We rent disinfection machines by the week to hospitals, clinics and care homes.
We need a self-driving robot that disinfects rooms with ultraviolet light and dry peroxide fog, and cleans their air; ours ride in vans, hit door frames and meet new operators every week.

1. Volume: 200 robots a year. Price aim: 15,000 euros each, with at most 60,000 euros of tooling in total.
2. In travel: at most 620 mm across and 1,450 mm high, for our van racks. At work: no wider, to pass between beds, and at most 2,050 mm high, under curtain rails. Mass: at most 80 kg, for our tail lifts.
3. Light all round, from 550 mm or lower to 1,350 mm or higher. It must use the tubes we stock: 25 W, 254 nm, 25.5 mm in diameter, 437.4 mm between cap faces, G13 caps. Knocks in transport must not break them.
4. Fog: 1.5 litres of disinfectant aboard, at least 12 ml a minute, released 1,600 mm up or higher.
5. Air: at least 40 m³ an hour through an H14 filter that the user can change.
6. Power: 24 V, 2.5 hours at 400 W. One person must be able to change the battery with hand tools. Our docks have two 15 A contacts, 73 mm apart and 121 mm above the floor.
7. Driving: 0.8 m/s or more, over 5 mm sills and 1:12 ramps. It must hold on the ramp without power, yet staff must be able to free it with a flat battery.
8. Light and fog stop when somebody enters. The robot stops on touch and at stairs.
9. The outside stands daily wiping with peroxide, and damaged outer panels can be replaced singly.
10. The maker should be a general equipment builder with machining, sheet metal, welding and electronics assembly, and with suppliers for castings, extrusions, mouldings, formed plastics, prints, springs, coatings and catalogue parts.

# The design

## What the limits force

Fog must leave above 1,600 mm, but the robot travels below 1,450 mm, so something must rise. The low lamps must reach under tables and still survive the van. I take 70 kg as the mass, or 687 N. A 1:12 ramp then pulls with 687 × sin 4.8° = 57 N.

| Choice | Taken | Rejected |
|---|---|---|
| Height | Mast rising 530 mm | Fixed column: 1,600 mm of fog height cannot pass 1,450 mm |
| Low lamps | Two drums that turn over, with panel on one face and lamps on the other | One hinged door per lamp bay: over a 157 mm window, it reaches about 360 mm from the centre when open; 310 is allowed |
| Mast drive | Trapezoidal screw | Belt: drops the mast if it tears |
| Wheels | Two sprung arms between four castors | Rigid wheels: in a dip they hang while the castors carry |
| Shells | Vacuum formed | Injection moulded: tools for shells 855 mm tall would probably consume the tooling budget |

## Lamps that hide

Each drum pivots 170 mm from the robot's axis and sweeps a radius of 79.4 mm. It clears the lowered neck, 86 mm in radius, by 4.6 mm and the shell by 2.3 mm. The four drum tubes glow from 492 to 898 mm above the floor; three in the raised mast glow from 1,088 to 1,494 mm.

A drum turns on an upright axis, so its motor works mainly against inertia and friction. About 3 kg at 50 mm is 0.0075 kg m²; reaching 0.84 rad/s in 0.1 s takes 0.06 N m. The self-locking worm motor gives 1 N m and turns the drum over in 180/48 = 3.8 s. Sealed 6902 bearings carry both ends.

## Raising the mast

Mast and head weigh about 9 kg, or 88 N; I rate the lift at 200 N. With a Tr16 x 4 screw at 36% efficiency, that takes 200 × 0.004 / (2π × 0.36) = 0.35 N m, and the gear motor gives 0.8. At 25 mm/s the full stroke takes 21 s.

Two size 15 rails carry blocks 150 mm apart. A 100 N push on the top of the head acts 995 mm above the lower pair and loads the upper pair with 100 × 995 / 150 = 663 N, against a rating of 11.4 kN. It also tips the robot: 100 × 1.84 = 184 N m exceed 687 × 0.243 = 167, the most that the base hoop can give, as it lands only after a tilt. Ballast and wider supports must be worked out within 80 kg and 620 mm.

The thread climbs at 5.2°, so it holds itself only while its friction exceeds about 0.09. The lift motor therefore needs a spring-applied brake. A safety edge round the neck stops the sinking mast once a hand is drawn against it. Further out only the motor's current limit protects, with an estimated 140 to 180 N, still to be tested. So the nut may only carry the mast, and a switch must stop it at lift-off; then 88 N remain.

## Grip without lifting the castors

Each wheel hangs on its own arm. A spring of 1.94 N/mm, compressed by 32 mm, acts at 194 mm from the pivot and the axle at 100 mm. It gives 62 × 1.94 = 120 N at the tyre; with the wheel's weight that is 155 N. In a 3 mm dip 133 N remain.

The hub motors give 2 × 4 / 0.07 = 114 N, twice the ramp's 57 N, and 820°/s gives 1.0 m/s. Spring-applied brakes hold the same 114 N. At a friction of 0.3 the floor still takes 83 N in the worse direction. A small separate battery releases the brakes for about 50 minutes when the main pack is flat.

If one tyre takes the whole weight, 40 mm outboard of its arm, it bends the 12 mm C45 cross shaft to about 215 MPa; C45 yields at 340 or more.

## Fog and air

The reservoir's inside, 90 × 92 × 199 mm, gives 1.65 litres before its corner radii and 1.61 after. A pump feeds an ultrasonic bath rated at 15 ml a minute, and a blower sends the fog up a riser that telescopes in the mast, to eight outlets about 1,790 mm high. No opening in the bath lies below the liquid.

A centrifugal fan draws air past the sensors and through plasma cell and filter. Its 1,280 Pa suits a dense filter better than an axial fan would. The 90 intake holes of 6.5 mm have 2,986 mm² in all, so 45 m³/h enters at 4.2 m/s and loses about 30 Pa; holes of 5 mm would make it 7 m/s and about 80 Pa.

## Pieces for 200 robots

| Pieces | Material | Process and what it asks |
|---|---|---|
| Shells, cap, door, head | ASA, 3 mm | Vacuum formed and routed; draft and open shapes |
| Skirts, belts, bands | ASA | Laser cut, bent hot; constant section |
| Outlets, drum ramps | ASA | Injection moulded; small tools for 1,600 and 800 a year |
| Lugs, clips, bezel, hinges | ASA, PA12 | Printed; no tooling |
| Base plate and hoop | Steel S235 | Laser cut, rolled, welded, coated |
| Decks, lift plate | 6061-T6 | Laser cut flat, then tapped |
| Swing arms, bearing blocks | 6061-T6 | Milled, with reamed or bored seats |
| Posts, carriages, mast core | 6063-T6 | Sawn profiles |
| Reservoir; fog chamber | HDPE; PP | Rotationally moulded, ports drilled |
| Manifold, gland, plugs | PVC | Turned |
| Fog tubes; cradle | Stainless 316; 304 | Bent or sawn; laser cut and bent |
| Cross shaft | C45 | Bright bar, grooved |

Mass decides the decks: in steel, 0.38 m² at 6 mm would add 12 kg and bring the robot to 82 kg.

## Bought parts, leads and hoses

Hub motors, castors, rails, screw, lamps, ballasts, battery, computer, lidar, depth camera, safety controller, fan and atomiser are bought. Four radars in the head open two relays in series on the power board, which feed lamps and fog; the contacts of a single one could weld. Both relays have forcibly guided contacts. The safety controller compares them, cuts the supply before them if one stays closed, and gives it back only when both have dropped.

Most of the harness rises behind the lift plate. The mast's cable hangs in a loop; each drum's supply twists half a turn inside its hollow upper pivot. Pump hoses have union nuts and stay above the bay deck, and a drip tray drains to the floor.

## Building it and opening it again

Build upward: base plate with castors and drive axle, supply, chassis deck, fog generator, front skirt, bay deck, lift, reservoir, top deck, drums, mast, head, shells. Battery and rear skirt go on last.

To change the battery, undo the rear skirt's four screws, its plug, the battery's own two plugs, and the two screws of the battery stop. The filter sits in a drawer behind a magnet-held front. Tubes come out through their openings.

## Check against the brief

- **Volume and price:** not costed; the 15,000 euros, and the 60,000 for forming, moulding and extrusion tools, must be worked out from quotes before release. Formed shells, bent strips, prints and sawn profiles serve the aim.
- **Size:** met; 555 mm across of 620, 1,310 mm high in travel of 1,450, 1,840 mm at work of 2,050.
- **Mass:** to be tested by weighing; the design figure is 70 kg, before ballast and the other changes.
- **Light:** stocked tubes met, and the lowest and highest light. Between 898 and 1,088 mm no tube glows, so that belt gets only spread light; its dose is to be tested. All round is met by the mast but missed low down: behind the robot a strip as wide as its body, spreading by about 10° to each side, gets no direct light, so the robot must be set to give each dose twice and to turn half round on the spot in between, with the lamps off: radars that turn with it would take the still room for a moving person and cut the light. Transport knocks: to be tested, also with the mast free to hop on its nut.
- **Fog:** capacity and release height met; output to be tested.
- **Air:** H14 drawer met. The 45 m³/h is an estimate, to be tested, as is the ozone left by the plasma cell.
- **Power:** running time missed with ageing; 25.6 V × 40 Ah / 400 W = 2.56 h, but only if a new pack is drained completely. Ageing will use up that margin. It takes NMC cells in the present case, as a larger pack of the present kind would not pass under the base cover: 84 cells of 18 Wh hold 1,512 Wh, which at 80% gives 3.0 h. Their fire safety and the docks' charging voltage are to be checked. Battery access met. Dock contacts met in place and current: 73 mm apart, 121 mm high, good for 20 A. They lie 12 mm behind the bumper's face, so the docks' reach is to be asked of the buyer.
- **Driving:** speed met, 1.0 m/s against 0.8. Holding and release met along the ramp. Across it, castors trailing uphill resist 377 N × 49 mm = 18 N m, against about 26 N m of tilt, so the robot leans on its springs, by an estimated 1.5°; to be tested. Forward from rest, 5 mm sills need a friction of about 0.4, more than the 0.3 of a damp floor; backward, 2 mm already needs 0.5, so the robot must be set to take sills forward. Ballast up to 80 kg would load the castors with 475 N instead of 377 and raise the 0.4 to about 0.5, so the wheel springs must be strengthened, for damp floors even without ballast. Sills, the ramp's edges and knocks on door frames are to be tested.
- **People and stairs:** entry cut-off and use by new operators to be tested. Stopping on touch and at stairs is missed at full speed: bumpers and drop sensors suffice only at a 0.05 m/s creep. Faster travel relies on camera and lidar. The bumpers cover 178° each at front and back; 112° would leave 68° of each flank without touch. Their blind ends lie abreast of the wheels, where the robot slides past what it touches, not into it. The drop sensors under the base plate cannot look ahead: others, high on the front, and a safety-rated scanner must see beyond the stopping distance. Such scanners are about 80 mm wide or more, the lidar 60, so the room in its slot is to be checked.
- **Wiping:** to be tested, together with ageing under 254 nm light. The blackened steel screws of skirts and neck cover would rust and must become stainless.
- **Panels:** met for the rear skirt half, which has a plug and changes with its band and bumper, for the head's dome and lid, for the drums' panels, each held by four screws that are undone from outside with the bay shut, and for the rear shell once handle and filter drawer are off. Missed for the front shell, which comes off only after the rear one and takes fascia and door along; its lugs are unscrewed from outside, its two stays through the open door. Missed also for fascia, door and right hatch panel, whose tabs and hinges are glued, for the light band, glued to the head bowl, and for base cover, shoulder cap, neck cover and head bowl, which come off only after other panels. On the glued ones, screws must replace the glue; whether the rest may wait for their neighbours is a question to the buyer. To be tested for the front skirt half, whose leads run to units inside the body.
- **Maker:** met; the table of pieces asks only for machining, sheet metal, welding, extrusions, mouldings, formed plastics, prints and coatings, all named in the brief.

## Changes not yet in the model

- Holding up release: tipping, mast drive, stopping, wheel springs, outside screws, and the settings for double dose and sills.
- Able to follow, if the buyer agrees: battery, panels.

design.py (build123d, millimetres) builds the pieces and their assembly, and ends with product, the parts list, where each made piece names the folder of its shop programs. Its other words: bodies: what moves as one, the first standing still; joins: how the copies of a body hold; joints: a tree, each at 0 in the pose drawn; stops: copies that meet at the end of a range; couples: gears, screws, belts and cables; rolls: how it runs on the floor; springs: their two ends; cables: drawn only; order: each copy with the way it comes from, and how far; show: about six seconds of the product at work; along: threaded on before the wire is fixed; yearly: how many are made in a year; spec: the ratings, loads, sizes and flows of such a product; drives: what moves each axis; tools: tool points with their payload; unit: two parts of one bought reducer or screw. Part 1 of 5:

FILE: design.py
"""Mobile disinfection robot: ultraviolet lamps in a rising mast and two turning bays, dry fog, plasma air cleaner."""

from contextlib import contextmanager
from functools import cache
from math import asin, atan2, cos, degrees, hypot, radians, sin, sqrt, tan

from build123d import *


# Azimuths count from the front (-y) toward +x. A corner is (x, y) or (x, y, radius).

# ---- Skin
WALL = 3
SEAM = 0.5  # between fixed panels
DOOR_GAP = 1.5
SPARE = 0.1  # a formed wall comes out this much thicker
GLUE_GAP = 0.2
ROUTED_R = 4.5  # corners of the openings
LAND = 3
BASE_R = 266
BODY_R = 211
SHOULDER_Z = 1102
FLARE = [(BASE_R - 2, 228, 60), (BODY_R, 312, 90)]
SKIRT_Z = (48, 102)
HOOP_T, HOOP_Z = 5, 12  # a robot that is pushed off its castors lands on this rim
HOOP_PLUG_AZ, HOOP_PLUG_Z = 55, 32
BAND_Z = (85, 176)
BELT_Z = (140, 178)
BUMPER_R, BUMPER_Z, BUMPER_ARC = 277.5, (70, 94), 178
SLOT_Z = (246, 274)  # the lidar looks out here
COVER_TOP_R, COVER_HOLE_R = 252.5, 209
BROW_R, BROW_AT = 113, (0, -150, 225)
CAP_R = 190
DISH = [(138, SHOULDER_Z, 25), (80, 1071, 8)]
CAP_HOLE_R = 94
CAP_PLUG_X, CAP_PLUG_HOLE = 170, 16
MAST_EDGE_R, MAST_EDGE_TOP, MAST_EDGE_WIRE = (93, 106), 1090, (101, 4)  # radius and size of its wire hole

NOSE_ROOT = (110, -178)  # half width, and y where it holds
NOSE_DRAFT = 27
NOSE_CREASE = (-242, 995)  # y, z
NOSE_CROWN_R, NOSE_LEAN = 235, 2.7
HOOD_CROWN_R, HOOD_LEAN = 330, 17
NOSE_FOOT_Z = 583  # centre of the round foot
NOSE_EDGE_R = 12
DOOR_HALF, DOOR_FOOT_R = 114.5, 112
DOOR_Z = (484, 815)
FASCIA_TOP = [(DOOR_HALF, 1076, 5.5), (103, 1076, 5.5), (82, 986, 12)]
NOTCH_R, NOTCH_AT = 10, (111, DOOR_Z[1])  # finger hole through door, fascia and shell
DOOR_HOLES, DOOR_HOLE_D = [(96, 728), (83, 548)], 6
GAUGE_Z, GAUGE = 667, (92, 26)
POWER_Z, BUTTON_HOLE = 911, 22.3  # IEC 60947-5-1 panel hole
STOP_Z, WELL, WELL_SLANT, WELL_WALL, WELL_DEEP = 1042, (70, 50), 45, 2, 27  # its ends take thumb and finger
VENT_AZ, VENT_Z, VENT_D, VENT_PITCH, VENT_GRID = 118, 520, 6.5, 9, (9, 10)
HATCH, HATCH_Z = (140, 64), 421
HATCH_MAGNET_AZ, HATCH_TAB_AZ, MAGNET = 10.5, 19.4, (10, 2)

BAY_AZ, BAY_PIVOT_R = 61, 170
BAY_HALF, BAY_Z = 78.5, (380, 1010)
PANEL_HALF, PANEL_SCREW_AZ = 74.5, (14, -14)

NECK_R, NECK_T, NECK_TOP = 86, 1.5, 1604
NECK_SLOT_ARC, NECK_SLOT_Z = 50, (1052, 1528)
NECK_LAMP_AZ = (0, 120, 240)
NECK_SCREW_AZ, NECK_SCREW_Z = (90, 210, 330), 1593
PLUG_AZ, PLUG_Z, PLUG_HOLE = 36, 1532, 10
HEAD_R = 193
BOWL_Z = 1598
LIGHT_Z = (1730, 1758)
BOWL = [(82, BOWL_Z, 5), (90, 1620, 40), (HEAD_R - 1, 1711, 22)]
BOWL_ROWS, BOWL_HOLES, BOWL_HOLE_D = (100, 109, 118, 127, 136), 48, 5
DOME_R, DOME_CENTRE_Z = 326, 1496
BOSS_R, BOSS_TOP = 64, 1830
LID_R, LID_Z = 68.5, (1827, 1840)
OUTLETS, OUTLET_TILT, OUTLET_D, OUTLET_DISC, OUTLET_STEM = 8, 24, 78, 66, 16
HANDLE_R, HANDLE_T, HANDLE_H, HANDLE_AZ = 268, 6, 22, 97
HANDLE_SCREW_AZ = (99, 102)

# ---- Frame
PLATE_R, PLATE_Z, PLATE_T = 238, 70, 6
FLOOR_Z = PLATE_Z + PLATE_T
DECK_T = 6
CHASSIS_DECK_R, DECK_R = 243, 206
CHASSIS_TOP = SLOT_Z[0] - WALL
CHASSIS_DECK_Z, BAY_DECK_Z, TOP_DECK_Z = CHASSIS_TOP - DECK_T, 359, 1052  # undersides
BAY_DECK_TOP, TOP_DECK_TOP = BAY_DECK_Z + DECK_T, TOP_DECK_Z + DECK_T
POST, POST_X, POST_Y, POST_LIP = 30, 66, 155, 2.2  # 30 x 30 profile, slot 8
BAND_R = BASE_R - WALL
BAND_MID = (SKIRT_Z[1] + BELT_Z[0]) / 2
BAND_LAP = 3  # degrees by which the front half of the band runs in behind the rear skirt
BAND_SCREW_AZ, BRACKET_SCREW_R, BAND_BRACKET_T = (30, -30, 65, -65), 229, 4  # on each half
SONAR_AZ, SONAR_D = {0: (0, 40, -40), 180: (140, -140)}, 18
CONTACT_AZ = (172, -172)
STUD_L, CONTACT_NUT_H, TERMINAL_T, TERMINAL_L, LOCK_WASHER_T = 18, 5.2, 1, 26.5, 1.6
SKIRT_SOCKET, SKIRT_SOCKET_AZ, SKIRT_SOCKET_Z = (20, 40, 18), 152, 154
FLOOR_LIGHT_AZ = -128  # its ends meet here, beside the battery's way out
LUG_H, LUG_W, LUG_SCREW_R, LUG_SLOT = 14, 18, 191, 3
INSERT_D, INSERT_L = 5, 8
LUG_Z = (BAY_DECK_TOP, TOP_DECK_Z - LUG_H)
FRONT_LUG_AZ, REAR_LUG_AZ = 86.5, 168
SEAM_STRIP, SEAM_STRIP_AT, SEAM_STRIP_Z = (10, 25, 2), (207.4, -15), (385, 1025)  # an angle; its corner
SEAM_CLIP_Z = (480, 740, 1000)
STAY_Z, STAY_H, STAY_T = 700, 24, 6
CAP_BOSS_D = 14
HANDLE_ARM_W, HANDLE_RELIEF = 22, 7
HINGE_Z, HINGE_H, HINGE_PIN = (605, 735), 60, 2
CATCH_Y, CATCH_Z = -196, 790
GAUGE_BACK = 218
GROMMET_HOLE, SMALL_GROMMET_HOLE = 40, 20
WIRE_HOLE, EDGE_WIRE_AZ = 6, 20
BOND = 0.1  # play of a pin or tube that is glued in

# ---- Drive axle and castors
WHEEL_D, WHEEL_W, TRACK = 140, 45, 400
AXLE_D, AXLE_FLATS = 16, 14
BRAKE_D, BRAKE_Z = 80, (15, 27)  # from the wheel's middle, outward
ARM_X, ARM_T = 160, 22.8
ARM_PIVOT = (-100, 42)  # y, z; low, so that braking takes little load off the tyres
ARM_NOSE, ARM_TAIL = (-33, 21.5), (158, 14.5)  # the corners that meet the pads, from the pivot: 8 mm of droop, 6 of bump
ARM_DEEP = 35
PIVOT_D, BUSH_D, BUSH_FLANGE = 12, 14, 1
END_PLAY = (0.1, 0.3)  # inboard and outboard of an arm
CROSS_PIN, CROSS_PIN_L = 4, 30  # ISO 8752
SHAFT_D, SHAFT_L = PIVOT_D - 0.03, 355  # bright bar 12 h9
ARM_SHIM = (18, 1)  # DIN 988
ARM_CLIP_T, ARM_CLIP_GROOVE = 1, (11.5, 1.1)  # DIN 471
PIVOT_BLOCK = (24, 44, 42)
CLAMP_PITCH, CLAMP_T = 32, 8
PAD, PAD_T = 20, 4
SPRING_Y, SPRING_Z, SPRING_POCKET = 94, 44, (19, 4)
SPRING_D, SPRING_WIRE, SPRING_FITTED, SPRING_FREE, SPRING_COILS = 18, 1.8, 48, 80, 13  # 155 N on each tyre
CUP_D, CUP_FLANGE, CUP_T = 24, 28, 3
CASTOR_X, CASTOR_Y = 72, 173  # as far fore and aft as they can swivel inside the hoop; sideways the swing arms' stops back them up
CASTOR_D, CASTOR_TRAIL, CASTOR_HOLES = 50, 23, 48

# ---- Supply and sensors
BATTERY, BATTERY_Y, BATTERY_PLAY = (170, 340, 98), 35, 0.8
BATTERY_SOCKET, BATTERY_SOCKET_DEEP = (60, 72), 6  # x, z in its rear face
TRAY_T, STRAP_Y, STRAP_SCREW_X = 1.5, (-45, 115), 102
BATTERY_STOP_Y = BATTERY_Y + BATTERY[1] / 2 + 0.9 * PAD_T  # its pad is squeezed by a tenth
LIDAR_Y, LIDAR_W, LIDAR_H, LIDAR_HEAD_D = -208, 60, 55, 56
LIDAR_SCREW_X = 48
BRACKET_T = 2
LINER_T, LINER_R = 1.5, 229
LINER_START, LINER_ANGLE, LINER_L, LINER_FOOT = (34, -174), 36, 232, 124  # each wall of the slot
RELEASE_ALONG, RELEASE_HOLE = 212, (19.2, 13)  # cut-out of a 21 x 15 rocker switch
DROP_R, DROP_AZ = 224, (10, 62, 170)  # on each side: ahead of the castor, ahead of the wheel, behind
RESET_AT, RESET_HOLE, RESET_SCREW_Z = (-36, 802), 16.2, (778, 802)  # x, z behind the service door
CAMERA = (14, 72, 11)
RADAR_AZ, RADAR_R, RADAR_TILT, RADAR_DROP = (0, 90, 180, 270), 74, 20, 42
BOARD, BOARD_T, BOARD_HOLES, STANDOFF = (90, 130), 1.6, (70, 120), 8
POWER_BOARD_Z, MOTION_BOARD_Z = 565, 745
POWER_OUTPUTS = {"head light": (0.3, 1), "floor light": (0.3, 1), "fan": (1.7, 3), "plasma": (0.4, 1), "pump": (0.3, 1),  # amperes: load, fuse
                 "fog": (3.6, 5), "mast lamps": (3.5, 5), "right bay": (2.3, 4), "left bay": (2.3, 4)}
GUARDED = ("fog", "mast lamps", "right bay", "left bay")  # fed through the two presence relays
POWER_SOCKETS = {"supply": (16, -57), "link": (-37, -44), "radar": (-37, 44), **{name: (35, -46 + 11.5 * k) for k, name in enumerate(POWER_OUTPUTS)}}
MOTION_SOCKETS = {"link": (-18, -57), "computer": (20, -57), "lift motor": (37, -2), "lift encoder": (37, -48), "right bay": (37, -20), "left bay": (37, -36),
                  **{name: (37, 25.5 + 11.5 * k) for k, name in enumerate(("sink enable", "level", "door"))},
                  **{f"switch {k + 1}": (-37, -40 + 16 * k) for k in range(6)}}

# ---- Lift
STROKE = 530
LIFT_Y = POST_Y - POST / 2 - DECK_T  # the lift plate's front
LIFT_PLATE_Z, LIFT_TONGUE = (275, 1050), 73  # half width below the shoulders that stand on the bay deck
LIFT_BOLT_Z = (400, 700, 960)
RAIL_X, RAIL_Z, RAIL_L, RAIL_PITCH = 45, 280, 750, 60  # size 15 profile rail, ISO 12090
BLOCK_H, BLOCK_HOLES, BLOCK_Z = 28, 26, (845, 995)
SCREW_Y, SCREW_D, LEAD = 108, 16, 4  # Tr16 x 4, ISO 2904
NUT_PCD = 38
FOOT_Z, FOOT_T = 1020, 8
MAST_Z = FOOT_Z + FOOT_T
CARRIAGE, CARRIAGE_L, CARRIAGE_MITRE = (34, 60), 215, 55
CARRIAGE_FLANGE, CARRIAGE_WEB, CARRIAGE_SCREW_Y = 8, 10, (55, 90)
SUPPORT_W, SUPPORT_FRONT, SUPPORT_SCREWS = 54, 19, 42
BUFFER_T = 6
THRUST_TOP, RETAINER_T, THRUST_NIP = 444, 3, 0.1  # the bearings stand proud, so that the retainer preloads them
THRUST_Z = (THRUST_TOP - THRUST_NIP - 22, THRUST_TOP - THRUST_NIP)
STEADY_Z = (MAST_Z + BUFFER_T, LIFT_PLATE_Z[1])
SCREW_JOURNAL, COLLAR_H = 10, 5  # within the thread's root of 11.5
THRUST_BORES = [(22, THRUST_Z[1] - THRUST_Z[0]), (26.02, 16 - THRUST_NIP)]  # diameter, depth: two 7000 bearings
STEADY_BORES = [(22, STEADY_Z[1] - STEADY_Z[0]), (26.02, 13.5)]  # 6000 bearing, floating clear of the seat's floor
LEAD_IN = 0.5
LIFT_MOTOR_Z, MOUNT_T, MOTOR_PCD, MOTOR_SEAT = 360, 10, 32, 25.1
LIFT_FLAG, LIFT_FLAG_X, LIFT_FLAG_SCREW_Y = (10, 16), 72, (84, 98)
LIMITS, SWITCH_SCREW = [(LIFT_FLAG_X, FOOT_Z - STROKE - 2), (LIFT_FLAG_X, FOOT_Z + 2)], 14  # the flag covers each switch about 4 mm before the buffer
CHAIN_POST, CHAIN_POST_AT, CHAIN_PLUG_Z, MAST_PLUG_AT = (12, 20, 450), (190, 10), 785, (88, 10)

# ---- Mast and head
CORE_AF, CORE_WALL, CORE_RIB, CORE_PORT_R = 96, 2.5, (8, 4.5), 47
CROWN_T = 10
NECK_SEAT_R, NECK_RELIEF_R, CROWN_LAND = NECK_R - NECK_T - 0.5, NECK_R - NECK_T - 2, 16  # the rolled cover lies on three lands; its weld and ovality have room between
NECK_RING, NECK_RING_ARC, NECK_RING_SCREW_R = (4, 10), 340, 75
CORE_TOP = BOWL_Z - CROWN_T - SPARE
REFLECTOR_T = 1
LAMP_D, LAMP_L, LAMP_PINS, LAMP_RISE = 25.5, 437.4, 12.7, 20  # T8 tube, G13 caps, IEC 60061
HOLDER_SCREW = 16  # beyond the lamp's face
MAST_LAMP_Z, MAST_REFLECTOR_L, REFLECTOR_SCREWS = 1291, 496, (22, 260)
BALLAST_Z, BALLAST_AZ, BALLAST_WIRE_Z, BALLAST_WIRE_HOLE = 1300, (60, 300), 1390, 12
BOWL_OPENING, HEAD_ROD_R, HEAD_ROD_D = 78, 50, 10
BOWL_SCREW_HOLE, BOWL_BUSH_HOLE, BOWL_BUSH_D, BOWL_BUSH_FLANGE = 10, 8.5, 8, (16, 2)

# ---- Bay drums; -y is the lamps' side
DRUM_Z, DRUM_H = BAY_Z[0] + 1.5, BAY_Z[1] - BAY_Z[0] - 3
END_T, END_NOSE, END_CORNER = 10, 58, 24
BAY_LAMP_X, BAY_FLOOR_Y, BAY_RIM_Y = 32, -8, -22
RAMP_HALF, RAMP_RISE, RAMP_BACK, RAMP_WALL = 49, 63, 8.1, 2.2
BAR, BAR_X = (8, 40), 68
RIM_SCREW_Z = (-280, 280)
CARRIER_T = 4
JOURNAL_D, PIVOT_FLANGE, PIVOT_PCD = 14.97, (40, 6), 29  # slides into a 6902 bearing
HOUSING_D, HOUSING_SPIGOT, HOUSING_T, HOUSING_PCD = 54, 34, 5, 43
WORM_DROP, WORM_SCREW_X = 24, 40
FLAG_X, FLAG_D, FLAG_GAP, SWITCH_H = 52, 6, 1.2, 8
BAY_STOP = (49, -11)  # the flag meets a pin here, 6 degrees past each switch and out of its field

# ---- Fog and air
VESSEL_H = 205
TANK, TANK_Y, TANK_Z, TANK_PLUG_Y = (96, 98, VESSEL_H), -147, 535, 16
TANK_NECK, TANK_NECK_AT, TANK_NECK_TILT, TANK_MOUTH = (44, 45), (-27, 183), 45, 30  # the filler leans toward the door; y, z of its root
CRADLE_T, CRADLE_HALF, CRADLE_LIP, CRADLE_SCREW_Z, LEVEL_Z = 3, 42, 45, TANK_Z - 25, 32
TRAY_DRAIN_AT, DRAIN_AT, FLOOR_DRAIN_AT, DRAIN_HOLE = (30, 1), (58, -146), (120, -140), 8
CHAMBER_R, CHAMBER_D, CHAMBER_FLAT, CHAMBER_MOUTH = 148, 100, 45, 68
SEAL_HOLE, SEAL_LIP = 30, 2
CHAMBER_LID_D, STOPPER_T, STOPPER_DEEP = 63, 4, 14
ATOMISER_D, ATOMISER_H, ATOMISER_STEM = 60, 25, 10
DIP_D, DIP_WALL, DIP_R, DIP_Z, LIQUID_Z = 4, 0.5, 24, 6, 60  # the discs lie 30 under the liquid
PORT_R = CHAMBER_R - CHAMBER_FLAT + 9  # nozzle and riser end here
NOZZLE_Z, NOZZLE_D, BLOWER_R = 330, 25, 35
RISER_D, RISER_WALL, RISER_Z, RISER_TOP, RISER_BEND = 25, 1.5, 410, 1090, 50
STAND_R = 76
SLEEVE_D, SLEEVE_WALL = 30, 1
JET_D, JET_WALL, JET_Z, JET_BEND = 10, 1, 1746, 30
HOSE_D, OVERSIZE = 4, 0.8  # a soft plug is so much larger than its hole
HOSE_SOCKET = HOSE_D - 0.4
CORD, GROOVE = 2, (1.6, 2.7)  # O-rings; depth from the tube and width of their grooves, for a squeeze of 20%
JET_CORD = 1.5
SEAL_LEAD, SEAL_LEAD_ANGLE = 0.6, 20  # taper on each tube end that enters a seal
JET_PORT = [(7.5, 20), (JET_D + BOND, 12)]  # diameter, depth
MANIFOLD_D, MANIFOLD_Z = 60, (1715, 1760)
SLEEVE_Z = (MAST_Z + 5, MANIFOLD_Z[0] + 18)
SLEEVE_L = SLEEVE_Z[1] - SLEEVE_Z[0]
GLAND_D, CIRCLIP_GROOVE = 35, (33, 1.6)  # DIN 471
GLAND_FLOAT, SHIM = 2, (45, 1)  # DIN 988
DUCT, DUCT_WALL, DUCT_R, DUCT_Z = 100, 2, 142, (BAY_DECK_TOP, 590)
DRAWER_Z, DRAWER_W, DRAWER_H, AIR_WAY = 391, 92, 52, 80
PULL_W, PULL_Y, PULL_LIP = 60, (-60, -46), 22
GASKET_T, GUARD_SLOT = 6, 4  # ISO 13857: no fingertip passes 4 mm
PLASMA_Z, PLASMA_H = DRAWER_Z + DRAWER_H + 0.7 * GASKET_T + WALL, 24  # the foam is squeezed by 30%
PLASMA, PLASMA_SCREW_Y = 94, (-25, 25)  # it slides in with 2 mm of play, and is screwed to one wall
PLASMA_X = (DUCT - PLASMA) / 2 - DUCT_WALL
FILTER = (86, 86, 48)
FAN, FAN_T, FAN_HOLES, FAN_OPENING = 94, 33, 108, 64
INTAKE = (80, 88)
DUCT_PLUG_Z, DUCT_PLUG_SCREW_Y, DUCT_LEAD_HOLE = 586, -15, 12

# ---- Cased units: length, width, height, and the thread of their two fixing screws
EAR_T = 3
UNITS = {
    "Converter": (74, 50, 32, 4), "Contactor": (48, 44, 62, 4), "Main fuse": (50, 20, 22, 4), "Drop sensor": (30, 13, 14, 3),
    "Control fuse": (36, 16, 22, 4), "Charge guard": (40, 26, 22, 4), "Safety controller": (80, 60, 30, 4), "Skirt junction": (50, 24, 22, 4),
    "Computer": (96, 80, 45, 4), "Wheel driver": (110, 70, 32, 4), "Radio": (60, 40, 20, 3), "Speaker": (50, 34, 24, 3), "Gyro": (30, 20, 10, 3),
    "Dust sensor": (50, 38, 21, 3), "Peroxide sensor": (30, 30, 20, 3), "Humidity sensor": (24, 16, 10, 3), "Presence radar": (24, 20, 10, 3),
    "Ballast": (130, 38, 24, 3), "Single ballast": (130, 38, 24, 3), "Dosing pump": (56, 44, 48, 3), "Chain plug": (36, 18, 16, 3),
    "Brake reserve": (110, 50, 28, 4), "Brake relay": (50, 34, 26, 4),
}
SOCKET_PITCH, SOCKET_DEEP = 15, 3
SOCKET_GRIDS = {"Converter": (3, 1, 1), "Contactor": (3, 2, 1), "Main fuse": (2, 2, 1), "Computer": (5, 2, 2),  # columns, rows, sides; the others have one
                "Wheel driver": (5, 1, 2), "Ballast": (5, 1, 1), "Chain plug": (2, 1, 2), "Control fuse": (2, 2, 1), "Charge guard": (2, 1, 1),
                "Safety controller": (5, 2, 2), "Skirt junction": (3, 1, 2), "Presence radar": (1, 1, 2), "Single ballast": (3, 1, 1),
                "Brake reserve": (2, 1, 2), "Brake relay": (3, 2, 1)}
SAFETY_SOCKETS = ["wheel contactor", "wheel driver", "sink enable", "mast edge", "work contactor", "drop 6", "drop 5", "rear edge", "drop 3", "brake relay",
                  "supply", "stop 1", "stop 2", "computer", "reset 1", "front edge", "drop 1", "drop 2", "drop 4", "reset 2"]


# ---- Shared features
UP = (Align.CENTER, Align.CENTER, Align.MIN)
DOWN = (Align.CENTER, Align.CENTER, Align.MAX)
SIDES = (1, -1)
CLEAR = {3: 3.4, 4: 4.5, 5: 5.5, 6: 6.6, 8: 9}  # ISO 273 medium
PITCH = {3: 0.5, 4: 0.7, 5: 0.8, 6: 1, 8: 1.25, 10: 1.5}


def polar(r, az):
    return (r * sin(radians(az)), -r * cos(radians(az)))


def turn(points, az, about=(0, 0)):
    """Points turned by az, then moved to about."""
    c, s = cos(radians(az)), sin(radians(az))
    return [(about[0] + x * c - y * s, about[1] + x * s + y * c) for x, y in points]


def both(points):
    """Points and their mirror images across x = 0."""
    return [(s * x, y) for x, y in points for s in SIDES]


def grid(dx, dy, about=(0, 0)):
    return [(about[0] + i * dx / 2, about[1] + j * dy / 2) for i in SIDES for j in SIDES]


def mirrored(half):
    """The whole outline from its right half."""
    return [*half, *[(-x, *rest) for x, *rest in reversed(half)]]


def facing(az, r=0, z=0):
    """An upright plane that looks outward at an azimuth; its y is up."""
    return Plane((*polar(r, az), z), x_dir=(*polar(1, az + 90), 0), z_dir=(*polar(1, az), 0))


def outline(corners):
    with BuildSketch() as sketch:
        Polygon(*[c[:2] for c in corners], align=None)
        for x, y, *radius in corners:
            if radius:
                fillet(sketch.vertices().sort_by_distance((x, y, 0))[0], radius[0])
    face = sketch.face()
    return face if face.normal_at().Z > 0 else -face


def inset(corners, by):
    """An open run of corners moved to its left; the radii follow."""
    ways = [(Vector(b[:2]) - Vector(a[:2])).normalized() for a, b in zip(corners, corners[1:])]
    moved = []
    for corner, a, b in zip(corners, ways[:1] + ways, ways + ways[-1:]):
        p = Vector(corner[:2]) + Vector(-a.Y - b.Y, a.X + b.X) * by / (1 + a.dot(b))
        moved.append((p.X, p.Y, *[r - by if a.cross(b).Z > 0 else r + by for r in corner[2:]]))
    return moved


def folded(path, t, r=None):
    """The section of a bent sheet: path is one face, the metal lies to its left, r is the inside radius."""
    r = r or t
    bends = [(*b, r + t if (Vector(b) - Vector(a)).cross(Vector(c) - Vector(b)).Z > 0 else r) for a, b, c in zip(path, path[1:], path[2:])]
    run = [path[0], *bends, path[-1]]
    return outline(run + inset(run, t)[::-1])


def revolved(corners, arc=360, az=0):
    """Corners (r, z) revolved about z, over an arc whose middle lies at az."""
    with BuildPart() as part:
        with BuildSketch(facing(az - arc / 2 - 90)):
            add(outline(corners))
        revolve(axis=Axis.Z, revolution_arc=arc)
    return part.part


def ring(inner_r, outer_r, z0, z1, arc=360, az=0):
    return revolved([(inner_r, z0), (outer_r, z0), (outer_r, z1), (inner_r, z1)], arc, az)


def hoop(outer_r, t, z0, z1):
    """A rolled strip with its butt seam at the back."""
    return ring(outer_r - t, outer_r, z0, z1, 360 - degrees(0.1 / outer_r))


def prism(corners, z0, z1, plane=Plane.XY):
    with BuildPart() as part:
        with BuildSketch(plane.offset(z0)):
            add(outline(corners) if isinstance(corners, list) else corners)
        extrude(amount=z1 - z0)
    return part.part


def window(half, y0, y1, r=None):
    return mirrored([(half, y, r) if r else (half, y) for y in (y0, y1)])


def holes(points, d, depth, plane=Plane.XY):
    """Holes in the piece being built, from a plane into the material behind it."""
    with Locations(*[plane.location * Pos(p) for p in points]):
        Cylinder(d / 2, depth, align=DOWN, mode=Mode.SUBTRACT)


def tapped(points, d, depth, plane=Plane.XY):
    """Blind metric threads, drilled three pitches deeper."""
    holes(points, d, depth, plane)
    holes(points, round(d - PITCH[d], 1), depth + 3 * PITCH[d], plane)


def level(z):
    return Plane.XY.offset(z)


def under(z):
    """A level plane that looks down; its x is the robot's."""
    return Plane((0, 0, z), x_dir=(1, 0, 0), z_dir=(0, 0, -1))


def pierced(face, t, drilled):
    """A flat plate on z = 0; drilled lists (diameter, points)."""
    with BuildPart() as part:
        with BuildSketch():
            add(face)
            for d, points in drilled:
                with Locations(*points):
                    Circle(d / 2, mode=Mode.SUBTRACT)
        extrude(amount=t)
    return part.part


def ears(unit, at=(0, 0), az=0):
    """The two fixing holes of a cased unit."""
    return turn(both([(UNITS[unit][0] / 2 + 5, 0)]), az, at)


def sockets(unit):
    """The floors of a cased unit's sockets, back first; each looks outward."""
    (_, width, high, _), (columns, rows, sides) = UNITS[unit], SOCKET_GRIDS.get(unit, (1, 1, 1))
    return [facing(az, width / 2 - SOCKET_DEEP, high * (j + 1) / (rows + 1)).location * Pos((i - (columns - 1) / 2) * SOCKET_PITCH, 0)
            for az in (180, 0)[:sides] for j in range(rows) for i in range(columns)]


def unit_holes(units):
    return [(UNITS[unit][3], ears(unit, at, az)) for unit, at, az in units]


def in_bays(points):
    return [p for side in SIDES for p in turn(points, side * BAY_AZ, polar(BAY_PIVOT_R, side * BAY_AZ))]


# ---- Hole patterns
POSTS = grid(2 * POST_X, 2 * POST_Y)
BASE_PILLARS = both([(103, -88), (157, 124)])
DECK_PILLARS = both([(POST_X, -118), (101, 138)])
CASTORS = grid(2 * CASTOR_X, 2 * CASTOR_Y)
CASTOR_SCREWS = [p for at in CASTORS for p in grid(CASTOR_HOLES, CASTOR_HOLES, at)]
PIVOT_BLOCK_X = ARM_X - ARM_T / 2 - END_PLAY[0] - BUSH_FLANGE - PIVOT_BLOCK[0] / 2
ARM_SHIM_X = ARM_X + ARM_T / 2 + BUSH_FLANGE + END_PLAY[1]
ARM_CLIP_X = ARM_SHIM_X + ARM_SHIM[1]
SHAFT_GROOVE = (ARM_CLIP_X + ARM_CLIP_T - ARM_CLIP_GROOVE[1], ARM_CLIP_X + ARM_CLIP_T)  # its flanks, from the shaft's middle
PIVOT_BLOCK_SCREWS = [(0, -14), (0, 14)]
AXLE_BOLTS = both(turn(PIVOT_BLOCK_SCREWS, 0, (PIVOT_BLOCK_X, ARM_PIVOT[0])))
AXLE = (-ARM_PIVOT[0], WHEEL_D / 2 - ARM_PIVOT[1])  # from the arm's pivot
ARM_SEAT = AXLE[1] + AXLE_FLATS / 2 - 0.3  # the clamp stands off this face, so that it squeezes the axle
SPRING_SEAT = (SPRING_Y - ARM_PIVOT[0], SPRING_Z + SPRING_POCKET[1] - ARM_PIVOT[1])  # the pocket's mouth
STRAP_SCREWS = both([(STRAP_SCREW_X, y) for y in STRAP_Y])
BATTERY_STOP_SCREWS = both([(9, 15)])
BRACKET_AZ = [half + az for half in SONAR_AZ for az in BAND_SCREW_AZ]
COVER_SCREWS = both([polar(222, 95), polar(222, 155)])
LINER_SCREWS = both(turn([(LINER_FOOT, 12)], LINER_ANGLE, LINER_START))
HARNESS_AT, FRONT_HARNESS_AT = (0, 175), (0, -62)
PLATE_WAYS, DECK_WAYS, SMALL_DECK_WAYS = both([(28, -151), (105, 22), polar(DROP_R - 21, DROP_AZ[1])]), [HARNESS_AT, *both([(56, 116)])], both([(38, -142)])  # holes for cables
CLIP_Y = (-70, 70)
DECK_CLIPS = [((-140, CLIP_Y[0]), 0), *[(p, 90) for p in both([(60, 195)])]]
POST_CLIPS = [(1, 180, 9, [900]), (3, 180, -9, [470]), (2, 180, 9, [450, 650, 850]), (4, 180, -9, [450, 650, 850]),
              (4, 0, -9, [900])]  # post, its face, place across that face, heights
PLATE_UNITS = [("Converter", (0, -190), 0), ("Main fuse", (136, 153), 0)]
UNDER_UNITS = [("Drop sensor", polar(DROP_R, side * az), side * az) for az in DROP_AZ for side in SIDES]
HUNG_UNITS = [("Safety controller", (30, -25), 0), ("Skirt junction", (110, 186), 0), ("Contactor", (-195, 30), -90), ("Contactor", (195, 30), 90),  # under the chassis deck
              ("Brake reserve", (-90, 0), -90), ("Brake relay", (125, -36), 0)]
DECK_UNITS = [("Computer", (0, -70), 0), ("Wheel driver", (-150, 35), -90), ("Radio", (125, -25), 0), ("Speaker", (-118, -50), 0), ("Gyro", (0, -150), 0),
              ("Control fuse", (60, 176), 180), ("Charge guard", (-60, 178), 180)]
AIR_SENSORS = [("Dust sensor", (0, -27), 0), ("Peroxide sensor", (18, 30), 180), ("Humidity sensor", (-36, 22), -90)]  # seen from below
DUCT_LEADS = [(0, 4), (18, 3), (-16, 22), (37, 3)]  # theirs, and the plasma cell's
HOUSING_SCREWS = [polar(HOUSING_PCD / 2, az) for az in (60, 180, 300)]
PIVOT_SCREWS = both([(PIVOT_PCD / 2, 0)])
BAR_AT = both([(BAR_X, BAY_RIM_Y + REFLECTOR_T + BAR[1] / 2)])
WORM_SCREWS = grid(18, 33, (0, 8.5))
WORM_BRACKET_SCREWS = both([(WORM_SCREW_X, 0)])
HOLDER_Z = [side * (LAMP_L / 2 + HOLDER_SCREW) for side in SIDES]
HOLDER_WIRE_Z = [side * (LAMP_L / 2 + 4.5) for side in SIDES]
BAY_HOLDER_SCREWS = both([(BAY_LAMP_X, z) for z in HOLDER_Z])
RIM_SCREWS = both([(BAR_X, z) for z in RIM_SCREW_Z])
LUG_SCREWS = both([polar(LUG_SCREW_R, FRONT_LUG_AZ), polar(LUG_SCREW_R, REAR_LUG_AZ)])
CAP_BOSSES = both([(41, -150), polar(165, 140)])
HANDLE_ARM_SCREWS = [(178, 1 + HANDLE_ARM_W / 2), (195, 1 + HANDLE_ARM_W / 2)]
RAIL_HOLES = [15 + k * RAIL_PITCH for k in range(RAIL_L // RAIL_PITCH + 1)]
RAIL_SCREWS = both([(RAIL_X, RAIL_Z + z) for z in RAIL_HOLES])
LIFT_BOLTS = both([(POST_X, z) for z in LIFT_BOLT_Z])
SUPPORT_BOLTS = both([(SUPPORT_SCREWS / 2, z) for z in (LIFT_MOTOR_Z + MOUNT_T / 2, sum(THRUST_Z) / 2, sum(STEADY_Z) / 2)])
RETAINER_SCREWS = both([(22, 0)])
MOTOR_SCREWS = [polar(MOTOR_PCD / 2, az) for az in range(45, 360, 90)]
NUT_SCREWS = [polar(NUT_PCD / 2, az) for az in range(45, 360, 90)]
CARRIAGE_SCREWS = both([(RAIL_X, y) for y in CARRIAGE_SCREW_Y])
BOARD_SCREWS = [p for z in (POWER_BOARD_Z, MOTION_BOARD_Z) for p in grid(*BOARD_HOLES, (0, z))]
CORE_PORTS = [polar(CORE_PORT_R, az + 30) for az in NECK_LAMP_AZ]
HEAD_RODS = [polar(HEAD_ROD_R, az) for az in range(45, 360, 90)]
NECK_RING_SCREWS = [polar(NECK_RING_SCREW_R, az) for az in NECK_LAMP_AZ]
LIFT_FLAG_SCREWS = [(LIFT_FLAG_X, y) for y in LIFT_FLAG_SCREW_Y]
RESET_SCREWS = [(-POST_X, z) for z in RESET_SCREW_Z]
PLASMA_SCREWS = [(y, PLASMA_Z + PLASMA_H / 2) for y in PLASMA_SCREW_Y]
STAND_SCREWS = [(-26, 0), (-37, 0)]
DUCT_SCREWS = [(side * (AIR_WAY / 2 + 2.5),) * 2 for side in SIDES]
FAN_SCREWS = both([(FAN_HOLES / 2, 0)])
RADAR_BRACKET_SCREWS = both([(17, 0)])
TANK_PORTS, CHAMBER_LID_PORTS = both([(6, 0)]), [polar(DIP_R, az) for az in (0, 120)]  # dip tube, return
BLOWER_EARS = both([(36, 0)])


# ---- The skin: each body is given at its outside (wall = 0) or at its inside (wall = WALL)
NOSE_FACE = Plane((0, *NOSE_CREASE), x_dir=(1, 0, 0), z_dir=(0, -cos(radians(NOSE_LEAN)), -sin(radians(NOSE_LEAN))))
HOOD_FACE = Plane((0, *NOSE_CREASE), x_dir=(1, 0, 0), z_dir=(0, -cos(radians(HOOD_LEAN)), sin(radians(HOOD_LEAN))))


def on_face(face, z):
    """The place on the crown line of the nose or the hood at a height."""
    return face.location * Pos(0, (z - NOSE_CREASE[1]) / face.y_dir.Z)


def nose_half(y, wall=0):
    return NOSE_ROOT[0] + (y - NOSE_ROOT[1]) * tan(radians(NOSE_DRAFT)) - wall / cos(radians(NOSE_DRAFT))


@cache
def nose(wall):
    back, front = -160, -260
    plan = [(nose_half(y, wall), y) for y in (front, back)]
    with BuildPart() as part:
        with BuildSketch(level(NOSE_FOOT_Z)):  # round foot
            add(outline([(0, front), *plan, (0, back)]))
        revolve(axis=Axis((0, 0, NOSE_FOOT_Z), (0, 1, 0)), revolution_arc=180)
        add(prism(mirrored(plan), NOSE_FOOT_Z, SHOULDER_Z - 2 - wall))
        for face, crown in ((NOSE_FACE, NOSE_CROWN_R), (HOOD_FACE, HOOD_CROWN_R)):
            with Locations(face.location * Pos(0, 0, -crown)):
                Cylinder(crown - wall, 1400, rotation=(90, 0, 0), mode=Mode.INTERSECT)
        fillet([e for e in part.edges() if e.center().Y < back - 1 and (e.center().Z > NOSE_CREASE[1] - 20 or e.bounding_box().max.Y < back - 1)], NOSE_EDGE_R - wall)
    return part.part


@cache
def trunk(wall, az=0):
    """The round body; az is the middle of the half that is wanted."""
    return revolved([(0, BELT_Z[1]), *inset([(BASE_R, BELT_Z[1]), *FLARE, (BODY_R, SHOULDER_Z, 14), (0, SHOULDER_Z)], wall)], az=az)


@cache
def front_body(wall):
    with BuildPart() as part:
        add(trunk(wall))
        add(nose(wall))
        with Locations(BROW_AT):
            Sphere(BROW_R - wall, rotation=(0, 0, 90))
    return part.part


@cache
def front_skin():
    with BuildPart() as part:
        add(front_body(0))
        add(prism(window(BASE_R, -BUMPER_R, -SEAM / 2), SLOT_Z[0] + SEAM, SHOULDER_Z + 1), mode=Mode.INTERSECT)
        add(front_body(WALL), mode=Mode.SUBTRACT)
    return part.part


def cover_body(wall, below=0):
    foot = BELT_Z[1] - below
    return revolved(inset([(0, foot - wall), (BASE_R + below / 25, foot - wall), FLARE[0], (COVER_TOP_R, SLOT_Z[0], 6), (0, SLOT_Z[0])], wall))


def cap_body(wall):
    return revolved(inset([(0, 1055), (BODY_R, 1055), (BODY_R - 5, SHOULDER_Z, 8), *DISH, (0, DISH[1][1])], wall))


def bowl_body(wall):
    top = LIGHT_Z[0] + 19
    return revolved(inset([(0, BOWL_Z), *BOWL, (HEAD_R + 1, top), (0, top)], wall))


def dome_body(wall):
    foot = LIGHT_Z[1] - 15
    with BuildPart() as part:
        with BuildSketch(facing(90)) as section:
            with Locations((0, DOME_CENTRE_Z)):
                Circle(DOME_R - wall)
            add(outline([(0, foot), (HEAD_R + 0.5 - wall, foot), (HEAD_R - 2.5 - wall, BOSS_TOP), (0, BOSS_TOP)]), mode=Mode.INTERSECT)
            fillet(section.vertices().sort_by_distance((HEAD_R, LIGHT_Z[1], 0))[0], 6 - wall)
            add(outline([(0, foot), (BOSS_R + 4 - wall, foot), (BOSS_R - wall, BOSS_TOP - wall, 6 - wall), (0, BOSS_TOP - wall)]))
        revolve(axis=Axis.Z)
    return part.part


def lid_body(wall):
    foot = LID_Z[0] - 13
    return revolved(inset([(0, foot), (LID_R + 0.7, foot), (LID_R - 0.7, LID_Z[1], 6), (0, LID_Z[1])], wall))


# Trim lines, seen from the front (x, z) or from a bay's side
NOSE_OPENING = mirrored([(DOOR_HALF, DOOR_Z[0], DOOR_FOOT_R), *FASCIA_TOP])
FASCIA_LINE = mirrored(inset([(0, DOOR_Z[1]), (DOOR_HALF, DOOR_Z[1], 2), *FASCIA_TOP, (0, FASCIA_TOP[2][1])], SEAM)[1:-1])
DOOR_LINE = mirrored([(DOOR_HALF - DOOR_GAP, DOOR_Z[0] + DOOR_GAP, DOOR_FOOT_R - DOOR_GAP), (DOOR_HALF - DOOR_GAP, DOOR_Z[1] - 1, 2)])
BAY_OPENING = window(BAY_HALF, *BAY_Z, ROUTED_R)
HATCH_OPENING = window(HATCH[0] / 2, HATCH_Z - HATCH[1] / 2, HATCH_Z + HATCH[1] / 2, 5)
DRAWER_LINE = window(HATCH[0] / 2 - 1, 1 - HATCH[1] / 2, HATCH[1] / 2 - 4, 4)
PANEL_LINE = window(PANEL_HALF, 0, DRUM_H, 3)
HINGE_AT = (DOOR_GAP / 2 - DOOR_HALF, -sqrt(BODY_R**2 - (DOOR_HALF - DOOR_GAP / 2) ** 2))
HINGE_NOTCHES = [[(x + HINGE_AT[0], z, r) for x, z, r in window(4.5, foot - 5, foot + HINGE_H + 5, 4.2)] for foot in HINGE_Z]
ARM_NOTCH = window(HANDLE_ARM_W + 2, TOP_DECK_Z - HANDLE_H - 2, TOP_DECK_Z + 2, ROUTED_R)
VENT_HOLES = [((i - (VENT_GRID[0] - 1) / 2) * VENT_PITCH, VENT_Z + (j - (VENT_GRID[1] - 1) / 2) * VENT_PITCH) for j in range(VENT_GRID[1]) for i in range(VENT_GRID[0])]
OUTLET_AZ = [(k + 0.5) * 360 / OUTLETS for k in range(OUTLETS)]
OUTLET_PLACES = [Pos(0, 0, DOME_CENTRE_Z) * Rot(0, 0, az) * Rot(OUTLET_TILT, 0, 0) * Pos(0, 0, DOME_R) for az in OUTLET_AZ]
OUTSIDE = 300  # cuts run out to here


def front_openings():
    """For door and fascia, and the middle of the lidar slot."""
    with BuildSketch() as sketch:
        add(outline(NOSE_OPENING))
        add([outline(notch) for notch in HINGE_NOTCHES])
        with Locations(NOTCH_AT):
            Circle(NOTCH_R)
        add(outline(window(140, SLOT_Z[0] - 4, SLOT_Z[1])))
    return sketch.sketch


def flank_openings(side):
    """For a bay, and one end of the lidar slot."""
    with BuildSketch() as sketch:
        add(outline(BAY_OPENING))
        add(outline([(-side * 140, SLOT_Z[0] - 4), (side * BAY_HALF, SLOT_Z[0] - 4), (side * BAY_HALF, SLOT_Z[1], ROUTED_R), (-side * 140, SLOT_Z[1])]))
    return sketch.sketch


def well_outline(grow):
    with BuildSketch() as sketch:
        SlotOverall(*[size + 2 * grow for size in WELL], rotation=WELL_SLANT)
    return sketch.face()


def make_front_shell():
    with BuildPart() as part:
        add(front_skin())
        holes([(0, 0)], 2 * CAP_R, 10, level(SHOULDER_Z + 1))
        add(prism(front_openings(), 150, OUTSIDE, facing(0)), mode=Mode.SUBTRACT)
        for side in SIDES:
            add(prism(flank_openings(side), 150, OUTSIDE, facing(side * BAY_AZ)), mode=Mode.SUBTRACT)
            holes([(0, z + LUG_H / 2) for z in LUG_Z], CLEAR[4], 10, facing(side * FRONT_LUG_AZ, BODY_R + 1))
        add(prism(well_outline(GLUE_GAP), -10, 2, Plane(on_face(HOOD_FACE, STOP_Z))), mode=Mode.SUBTRACT)
    return part.part


def make_rear_shell():
    with BuildPart() as part:
        add(trunk(0, 180))
        add(prism(window(BASE_R, SEAM / 2, BUMPER_R), SLOT_Z[0] + SEAM, SHOULDER_Z + 1), mode=Mode.INTERSECT)
        add(trunk(WALL, 180), mode=Mode.SUBTRACT)
        holes([(0, 0)], 2 * CAP_R, 10, level(SHOULDER_Z + 1))
        for side in SIDES:
            add(prism(ARM_NOTCH, 150, OUTSIDE, facing(side * 90)), mode=Mode.SUBTRACT)
            holes([(0, z + LUG_H / 2) for z in LUG_Z], CLEAR[4], 10, facing(side * REAR_LUG_AZ, BODY_R + 1))
            add(prism(HATCH_OPENING, 150, OUTSIDE, facing(side * VENT_AZ)), mode=Mode.SUBTRACT)
            holes(VENT_HOLES, VENT_D, 15, facing(side * VENT_AZ, BODY_R + 1))  # intake on the left; exhaust on the right
    return part.part


def land(half):
    """How far out a panel begins, so that its edges have flats inside to lie on"""
    return sqrt((BODY_R - WALL) ** 2 - (half - LAND) ** 2)


def fascia_outline():
    with BuildSketch() as sketch:
        add(outline(FASCIA_LINE))
        with Locations(NOTCH_AT):
            Circle(NOTCH_R, mode=Mode.SUBTRACT)
    return sketch.face()


def make_fascia():
    with BuildPart() as part:
        add(front_skin())
        add(prism(fascia_outline(), land(DOOR_HALF - SEAM), OUTSIDE, facing(0)), mode=Mode.INTERSECT)
        holes([(0, 0)], BUTTON_HOLE, 10, Plane(on_face(NOSE_FACE, POWER_Z)).offset(2))
    return part.part


def door_outline():
    with BuildSketch() as sketch:
        add(outline(DOOR_LINE))
        add([outline(notch) for notch in HINGE_NOTCHES], mode=Mode.SUBTRACT)
        with Locations(NOTCH_AT):
            Circle(NOTCH_R, mode=Mode.SUBTRACT)
        with Locations((0, GAUGE_Z)):
            SlotOverall(*GAUGE, rotation=90, mode=Mode.SUBTRACT)
        with Locations(*DOOR_HOLES):
            Circle(DOOR_HOLE_D / 2, mode=Mode.SUBTRACT)
    return sketch.face()


def make_service_door():
    with BuildPart() as part:
        add(front_skin())
        add(prism(door_outline(), land(DOOR_HALF - DOOR_GAP), OUTSIDE, facing(0)), mode=Mode.INTERSECT)
    return part.part


def make_drawer_front():
    with BuildPart() as part:
        add(ring(BODY_R - WALL, BODY_R, -HATCH[1], HATCH[1], 90))
        add(prism(DRAWER_LINE, land(DRAWER_LINE[0][0]), OUTSIDE, facing(0)), mode=Mode.INTERSECT)
    return part.part


def make_bay_panel():
    """About the drum's pivot, as it stands with the bay shut."""
    with BuildPart() as part:
        with Locations((0, BAY_PIVOT_R)):
            add(ring(BODY_R - WALL, BODY_R, -1, DRUM_H + 1, 90))
        add(prism(PANEL_LINE, land(PANEL_HALF) - BAY_PIVOT_R, OUTSIDE, facing(0)), mode=Mode.INTERSECT)
        for az in PANEL_SCREW_AZ:
            holes([(0, END_T / 2), (0, DRUM_H - END_T / 2)], CLEAR[4], 10, Plane(Pos(0, BAY_PIVOT_R) * facing(az, BODY_R + 1).location))
    return part.part


def make_shoulder_cap():
    with BuildPart() as part:
        add(cap_body(0))
        add(ring(CAP_HOLE_R, CAP_R - SEAM, DISH[1][1], SHOULDER_Z + 1), mode=Mode.INTERSECT)
        add(cap_body(WALL), mode=Mode.SUBTRACT)
        holes(both([(CAP_PLUG_X, 0)]), CAP_PLUG_HOLE, 2 * WALL, level(SHOULDER_Z))
        holes([(0, MAST_EDGE_WIRE[0])], MAST_EDGE_WIRE[1], SHOULDER_Z - DISH[1][1], level(SHOULDER_Z))
    return part.part


def dish_z(r):
    (r0, z0, _), (r1, z1, _) = DISH
    return z0 + (r - r0) * (z1 - z0) / (r1 - r0)


def make_mast_edge():
    """What the sinking mast draws toward the rim presses it, and the safety controller stops the lift. It also keeps liquid in the dish."""
    inner, outer = MAST_EDGE_R
    return revolved([(inner, dish_z(inner)), (outer, dish_z(outer)), (outer - 2, MAST_EDGE_TOP, 2.5), (inner + 3, MAST_EDGE_TOP - 2, 2.5)])


def cover_opening():
    with BuildSketch() as sketch:
        Circle(COVER_HOLE_R)
        with Locations((0, LIDAR_Y)):
            Circle(LIDAR_HEAD_D / 2 + 2)
    return sketch.face()


def make_base_cover():
    with BuildPart() as part:
        add(cover_body(0, 10))
        split(bisect_by=level(BELT_Z[1] + SEAM))
        add(cover_body(WALL, 10), mode=Mode.SUBTRACT)
        add(prism(cover_opening(), SLOT_Z[0] - 5, SLOT_Z[0] + 1), mode=Mode.SUBTRACT)
        holes(COVER_SCREWS, CLEAR[4], 5, level(SLOT_Z[0]))
    return part.part


HALF_ARC = 180 - degrees(SEAM / BASE_R)  # the skirt parts at the flanks, so that battery and fuse can be changed


def make_skirt():
    with BuildPart() as part:
        add(ring(BAND_R, BASE_R, 0, SKIRT_Z[1] - SKIRT_Z[0], HALF_ARC))
        holes([(0, BUMPER_Z[0] + 10 - SKIRT_Z[0])], WIRE_HOLE, 2 * WALL, facing(EDGE_WIRE_AZ, BASE_R + 1))
    return part.part


def make_belt():
    return ring(BAND_R, BASE_R, 0, BELT_Z[1] - BELT_Z[0], HALF_ARC)


def band(half, arc, contacts=()):
    with BuildPart() as part:
        add(ring(BAND_R - WALL, BAND_R, *BAND_Z, arc, half))
        for d, azimuths in ((CLEAR[4], [half + az for az in BAND_SCREW_AZ]), (SONAR_D, SONAR_AZ[half]), (CLEAR[6], contacts)):
            for az in azimuths:
                holes([(0, BAND_MID)], d, 2 * WALL, facing(az, BAND_R + 1))
    return part.part


def make_sensor_band():
    return band(0, HALF_ARC + 2 * BAND_LAP)


def make_charging_band():
    return band(180, HALF_ARC - 2 * BAND_LAP, CONTACT_AZ)


def make_neck_cover():
    with BuildPart() as part:
        add(hoop(NECK_R, NECK_T, MAST_Z, NECK_TOP))
        for az in NECK_LAMP_AZ:
            add(ring(NECK_R - 5, NECK_R + 5, *NECK_SLOT_Z, NECK_SLOT_ARC, az), mode=Mode.SUBTRACT)
            for side in SIDES:
                holes([(0, PLUG_Z)], PLUG_HOLE, 5, facing(az + side * PLUG_AZ, NECK_R + 1))
        for az in NECK_SCREW_AZ:
            holes([(0, NECK_SCREW_Z)], CLEAR[4], 5, facing(az, NECK_R + 1))
    return part.part

def bowl_holes():
    """Rows on the bowl's cone; each place looks outward."""
    (r0, z0, _), (r1, z1, _) = BOWL[1:]
    slope = atan2(z1 - z0, r1 - r0)
    return [Rot(0, 0, (k + 0.5) * 360 / BOWL_HOLES) * Pos(0, -r, z0 + (r - r0) * tan(slope)) * Rot(180 - degrees(slope), 0, 0)
            for r in BOWL_ROWS for k in range(BOWL_HOLES)]


def make_head_bowl():
    with BuildPart() as part:
        add(bowl_body(0))
        split(bisect_by=level(LIGHT_Z[0]), keep=Keep.BOTTOM)
        add(bowl_body(WALL), mode=Mode.SUBTRACT)
        holes([(0, 0)], BOWL_OPENING, 5, level(BOWL_Z + 4))
        holes(CORE_PORTS, BOWL_SCREW_HOLE, 5, level(BOWL_Z + 4))  # the heads of the crown's screws pass here
        holes(HEAD_RODS, BOWL_BUSH_HOLE, 5, level(BOWL_Z + 4))
        with Locations(*bowl_holes()):
            Cylinder(BOWL_HOLE_D / 2, 4 * WALL, mode=Mode.SUBTRACT)
    return part.part


def make_light_band():
    return hoop(HEAD_R - 1, WALL, 0, LIGHT_Z[1] - LIGHT_Z[0] - 2 * SPARE)


def make_head_dome():
    with BuildPart() as part:
        add(dome_body(0))
        split(bisect_by=level(LIGHT_Z[1]))
        add(dome_body(WALL), mode=Mode.SUBTRACT)
        holes(HEAD_RODS, CLEAR[5], 5, level(BOSS_TOP + 1))
        with Locations(*OUTLET_PLACES):
            Cylinder(SMALL_GROMMET_HOLE / 2, 4 * WALL, mode=Mode.SUBTRACT)
    return part.part


def make_head_lid():
    with BuildPart() as part:
        add(lid_body(0))
        split(bisect_by=level(LID_Z[0]))
        add(lid_body(WALL), mode=Mode.SUBTRACT)
    return part.part


def make_handle():
    with BuildPart() as part:
        add(ring(HANDLE_R - HANDLE_T, HANDLE_R, 0, HANDLE_H, 360 - 2 * HANDLE_AZ, 180))
        for az in HANDLE_SCREW_AZ:
            for side in SIDES:
                holes([(0, HANDLE_H / 2)], CLEAR[5], 2 * HANDLE_T, facing(side * az, HANDLE_R + 1))
    return part.part


def make_safety_edge():
    return revolved([(BASE_R, BUMPER_Z[0]), (BUMPER_R, BUMPER_Z[0], 5), (BUMPER_R, BUMPER_Z[1], 5), (BASE_R, BUMPER_Z[1])], BUMPER_ARC)


# ---- Fittings of the skin
def lining():
    """The plan of a strip that lies against the inside of body and nose."""
    with BuildSketch() as sketch:
        for wall, mode in ((WALL, Mode.ADD), (WALL + 2.5, Mode.SUBTRACT)):
            Circle(BODY_R - wall, mode=mode)
            add(outline(mirrored([(nose_half(y, wall), y) for y in (-194, -160)])), mode=mode)
    return sketch.sketch


def make_fascia_tab():
    with BuildPart() as part:
        with BuildSketch():
            add(lining())
            add(outline([(90, -200), (126, -200), (126, -150), (90, -150)]), mode=Mode.INTERSECT)
        extrude(amount=40, both=True)
    return part.part


def make_hatch_tab():
    return ring(BODY_R - WALL - 2.5, BODY_R - WALL, -20, 20, 6)


def make_seam_strip():
    """Stiffens the front shell beside a bay, and laps behind the rear shell's edge."""
    web, leg, t = SEAM_STRIP
    return prism([(0, 0), (web, 0), (web, t), (t, t), (t, leg), (0, leg)], 0, SEAM_STRIP_Z[1] - SEAM_STRIP_Z[0])


def make_seam_clip():
    """On the rear shell; its tongue slides in behind the seam strip."""
    x, y = SEAM_STRIP_AT[0] - SEAM_STRIP[2] - 0.3, SEAM_STRIP_AT[1] + SEAM_STRIP[1] + 2
    with BuildPart() as part:
        with BuildSketch():
            Circle(BODY_R - WALL)
            add(outline([(x - 3, y - 14), (x - 2, y - 14), (x, y - 9), (x, y), (BODY_R, y), (BODY_R, y + 18), (x - 3, y + 18)]), mode=Mode.INTERSECT)
        extrude(amount=15, both=True)
    return part.part


def make_jamb_stay():
    """Ties the strip of shell between door and bay to a post."""
    face, flank = -POST_Y - POST / 2, POST_X + POST / 2 + 2
    with BuildPart() as part:
        with BuildSketch():
            Circle(BODY_R - WALL)
            add(outline([(POST_X - 11, face), (POST_X - 11, face - STAY_T, 2), (flank + 12, face - STAY_T, 5), (flank + 25, face - 1, 5), (flank + 43, face - 1),
                         (flank + 43, face + STAY_T), (flank, face + STAY_T, 2), (flank, face)]), mode=Mode.INTERSECT)
        extrude(amount=STAY_H / 2, both=True)
        holes([(POST_X, 0)], CLEAR[6], STAY_T, facing(0, STAY_T - face))
    return part.part


def hinge_leaf(pad_x, root, pad_z, knuckles):
    """About the pin: a pad that is glued to the skin between two x, and knuckles on straps that run to root."""
    with BuildPart() as part:
        with BuildSketch(level(pad_z[0])):
            with Locations((-HINGE_AT[0], -HINGE_AT[1])):
                add(lining())
            add(outline([(pad_x[0], -20), (pad_x[1], -20), (pad_x[1], 20), (pad_x[0], 20)]), mode=Mode.INTERSECT)
        extrude(amount=pad_z[1] - pad_z[0])
        for z0, z1 in knuckles:
            with BuildSketch(level(z0)):
                Circle(2.5)
                SlotCenterPoint((root[0] / 2, root[1] / 2), root, 2.2)
            extrude(amount=z1 - z0)
    return part.part


def make_fixed_leaf():
    with BuildPart() as part:
        add(hinge_leaf((-12, -1), (-2.8, 7), (0, HINGE_H), [(0, 14), (HINGE_H - 14, HINGE_H)]))
        holes([(0, 0)], HINGE_PIN + 0.1, HINGE_H, level(HINGE_H))
    return part.part


def make_door_leaf():
    span = (14.3, HINGE_H - 14.3)
    with BuildPart() as part:
        add(hinge_leaf((1.8, 24), (3.2, 3.1), span, [span]))
        holes([(0, 0)], HINGE_PIN + 0.3, HINGE_H, level(HINGE_H))
    return part.part


def make_strike_pad():
    with BuildPart() as part:
        with BuildSketch(facing(0, BRACKET_T - CATCH_Y, CATCH_Z)):
            with Locations((POST_X, 0)):
                RectangleRounded(16, 20, 2)
        extrude(amount=40)
        add(nose(WALL), mode=Mode.INTERSECT)
    return part.part


def make_strike_plate():
    return prism(window(8, -10, 10, 2), 0, BRACKET_T)


def make_reset_plate():
    """Holds the reset button beside a front post. Drawn lying: y is the height above the floor."""
    (x, z), left, foot = RESET_AT, -POST_X - 11, RESET_SCREW_Z[0] - 10
    corners = [(left, foot, 3), (left + 22, foot, 3), (left + 22, z - 12, 3), (x + 12, z - 12, 5), (x + 12, z + 12, 5), (left, z + 12, 3)]
    return pierced(outline(corners), BRACKET_T, [(RESET_HOLE, [RESET_AT]), (CLEAR[6], RESET_SCREWS)])


def make_gauge_bezel():
    back = facing(0, GAUGE_BACK, GAUGE_Z)
    with BuildPart() as flange:
        with BuildSketch(back):
            SlotOverall(GAUGE[0] + 8, GAUGE[1] + 8, rotation=90)
        extrude(amount=20)
        add(nose(WALL), mode=Mode.INTERSECT)
    with BuildPart() as part:
        with BuildSketch(back):
            SlotOverall(GAUGE[0] - 0.5, GAUGE[1] - 0.5, rotation=90)
        extrude(amount=20)
        add(nose(0), mode=Mode.INTERSECT)
        add(flange.part)
        with BuildSketch(back):
            SlotOverall(GAUGE[0] - 15, GAUGE[1] - 15, rotation=90)
        extrude(amount=1, mode=Mode.SUBTRACT)
        with BuildSketch(back.offset(1)):
            SlotOverall(GAUGE[0] - 15, GAUGE[1] - 15, rotation=90)
        with BuildSketch(back.offset(12)):
            SlotOverall(GAUGE[0] - 3, GAUGE[1] - 3, rotation=90)
        loft(mode=Mode.SUBTRACT)
    return part.part


def make_gauge_pane():
    with BuildPart() as part:
        with BuildSketch():
            SlotOverall(*GAUGE, rotation=90)
        extrude(amount=WALL)
    return part.part


def make_stop_well():
    with BuildPart() as part:
        add(prism(well_outline(0), -WELL_DEEP - WELL_WALL, 0))
        add(prism(well_outline(-WELL_WALL), -WELL_DEEP, 0), mode=Mode.SUBTRACT)
        chamfer(part.edges().group_by(Axis.Z)[-1], LEAD_IN)
        holes([(0, 0)], BUTTON_HOLE, WELL_WALL, level(-WELL_DEEP))
    return part.part


def make_shell_lug():
    with BuildPart() as part:
        with BuildSketch():
            with Locations((0, LUG_SCREW_R)):
                Circle(BODY_R - WALL)
            add(outline(window(LUG_W / 2, -30, 7, 3)), mode=Mode.INTERSECT)
            SlotCenterToCenter(LUG_SLOT, CLEAR[4], rotation=90, mode=Mode.SUBTRACT)
        extrude(amount=LUG_H)
        holes([(0, LUG_H / 2)], INSERT_D, INSERT_L + 2, facing(0, BODY_R - WALL - LUG_SCREW_R))
    return part.part
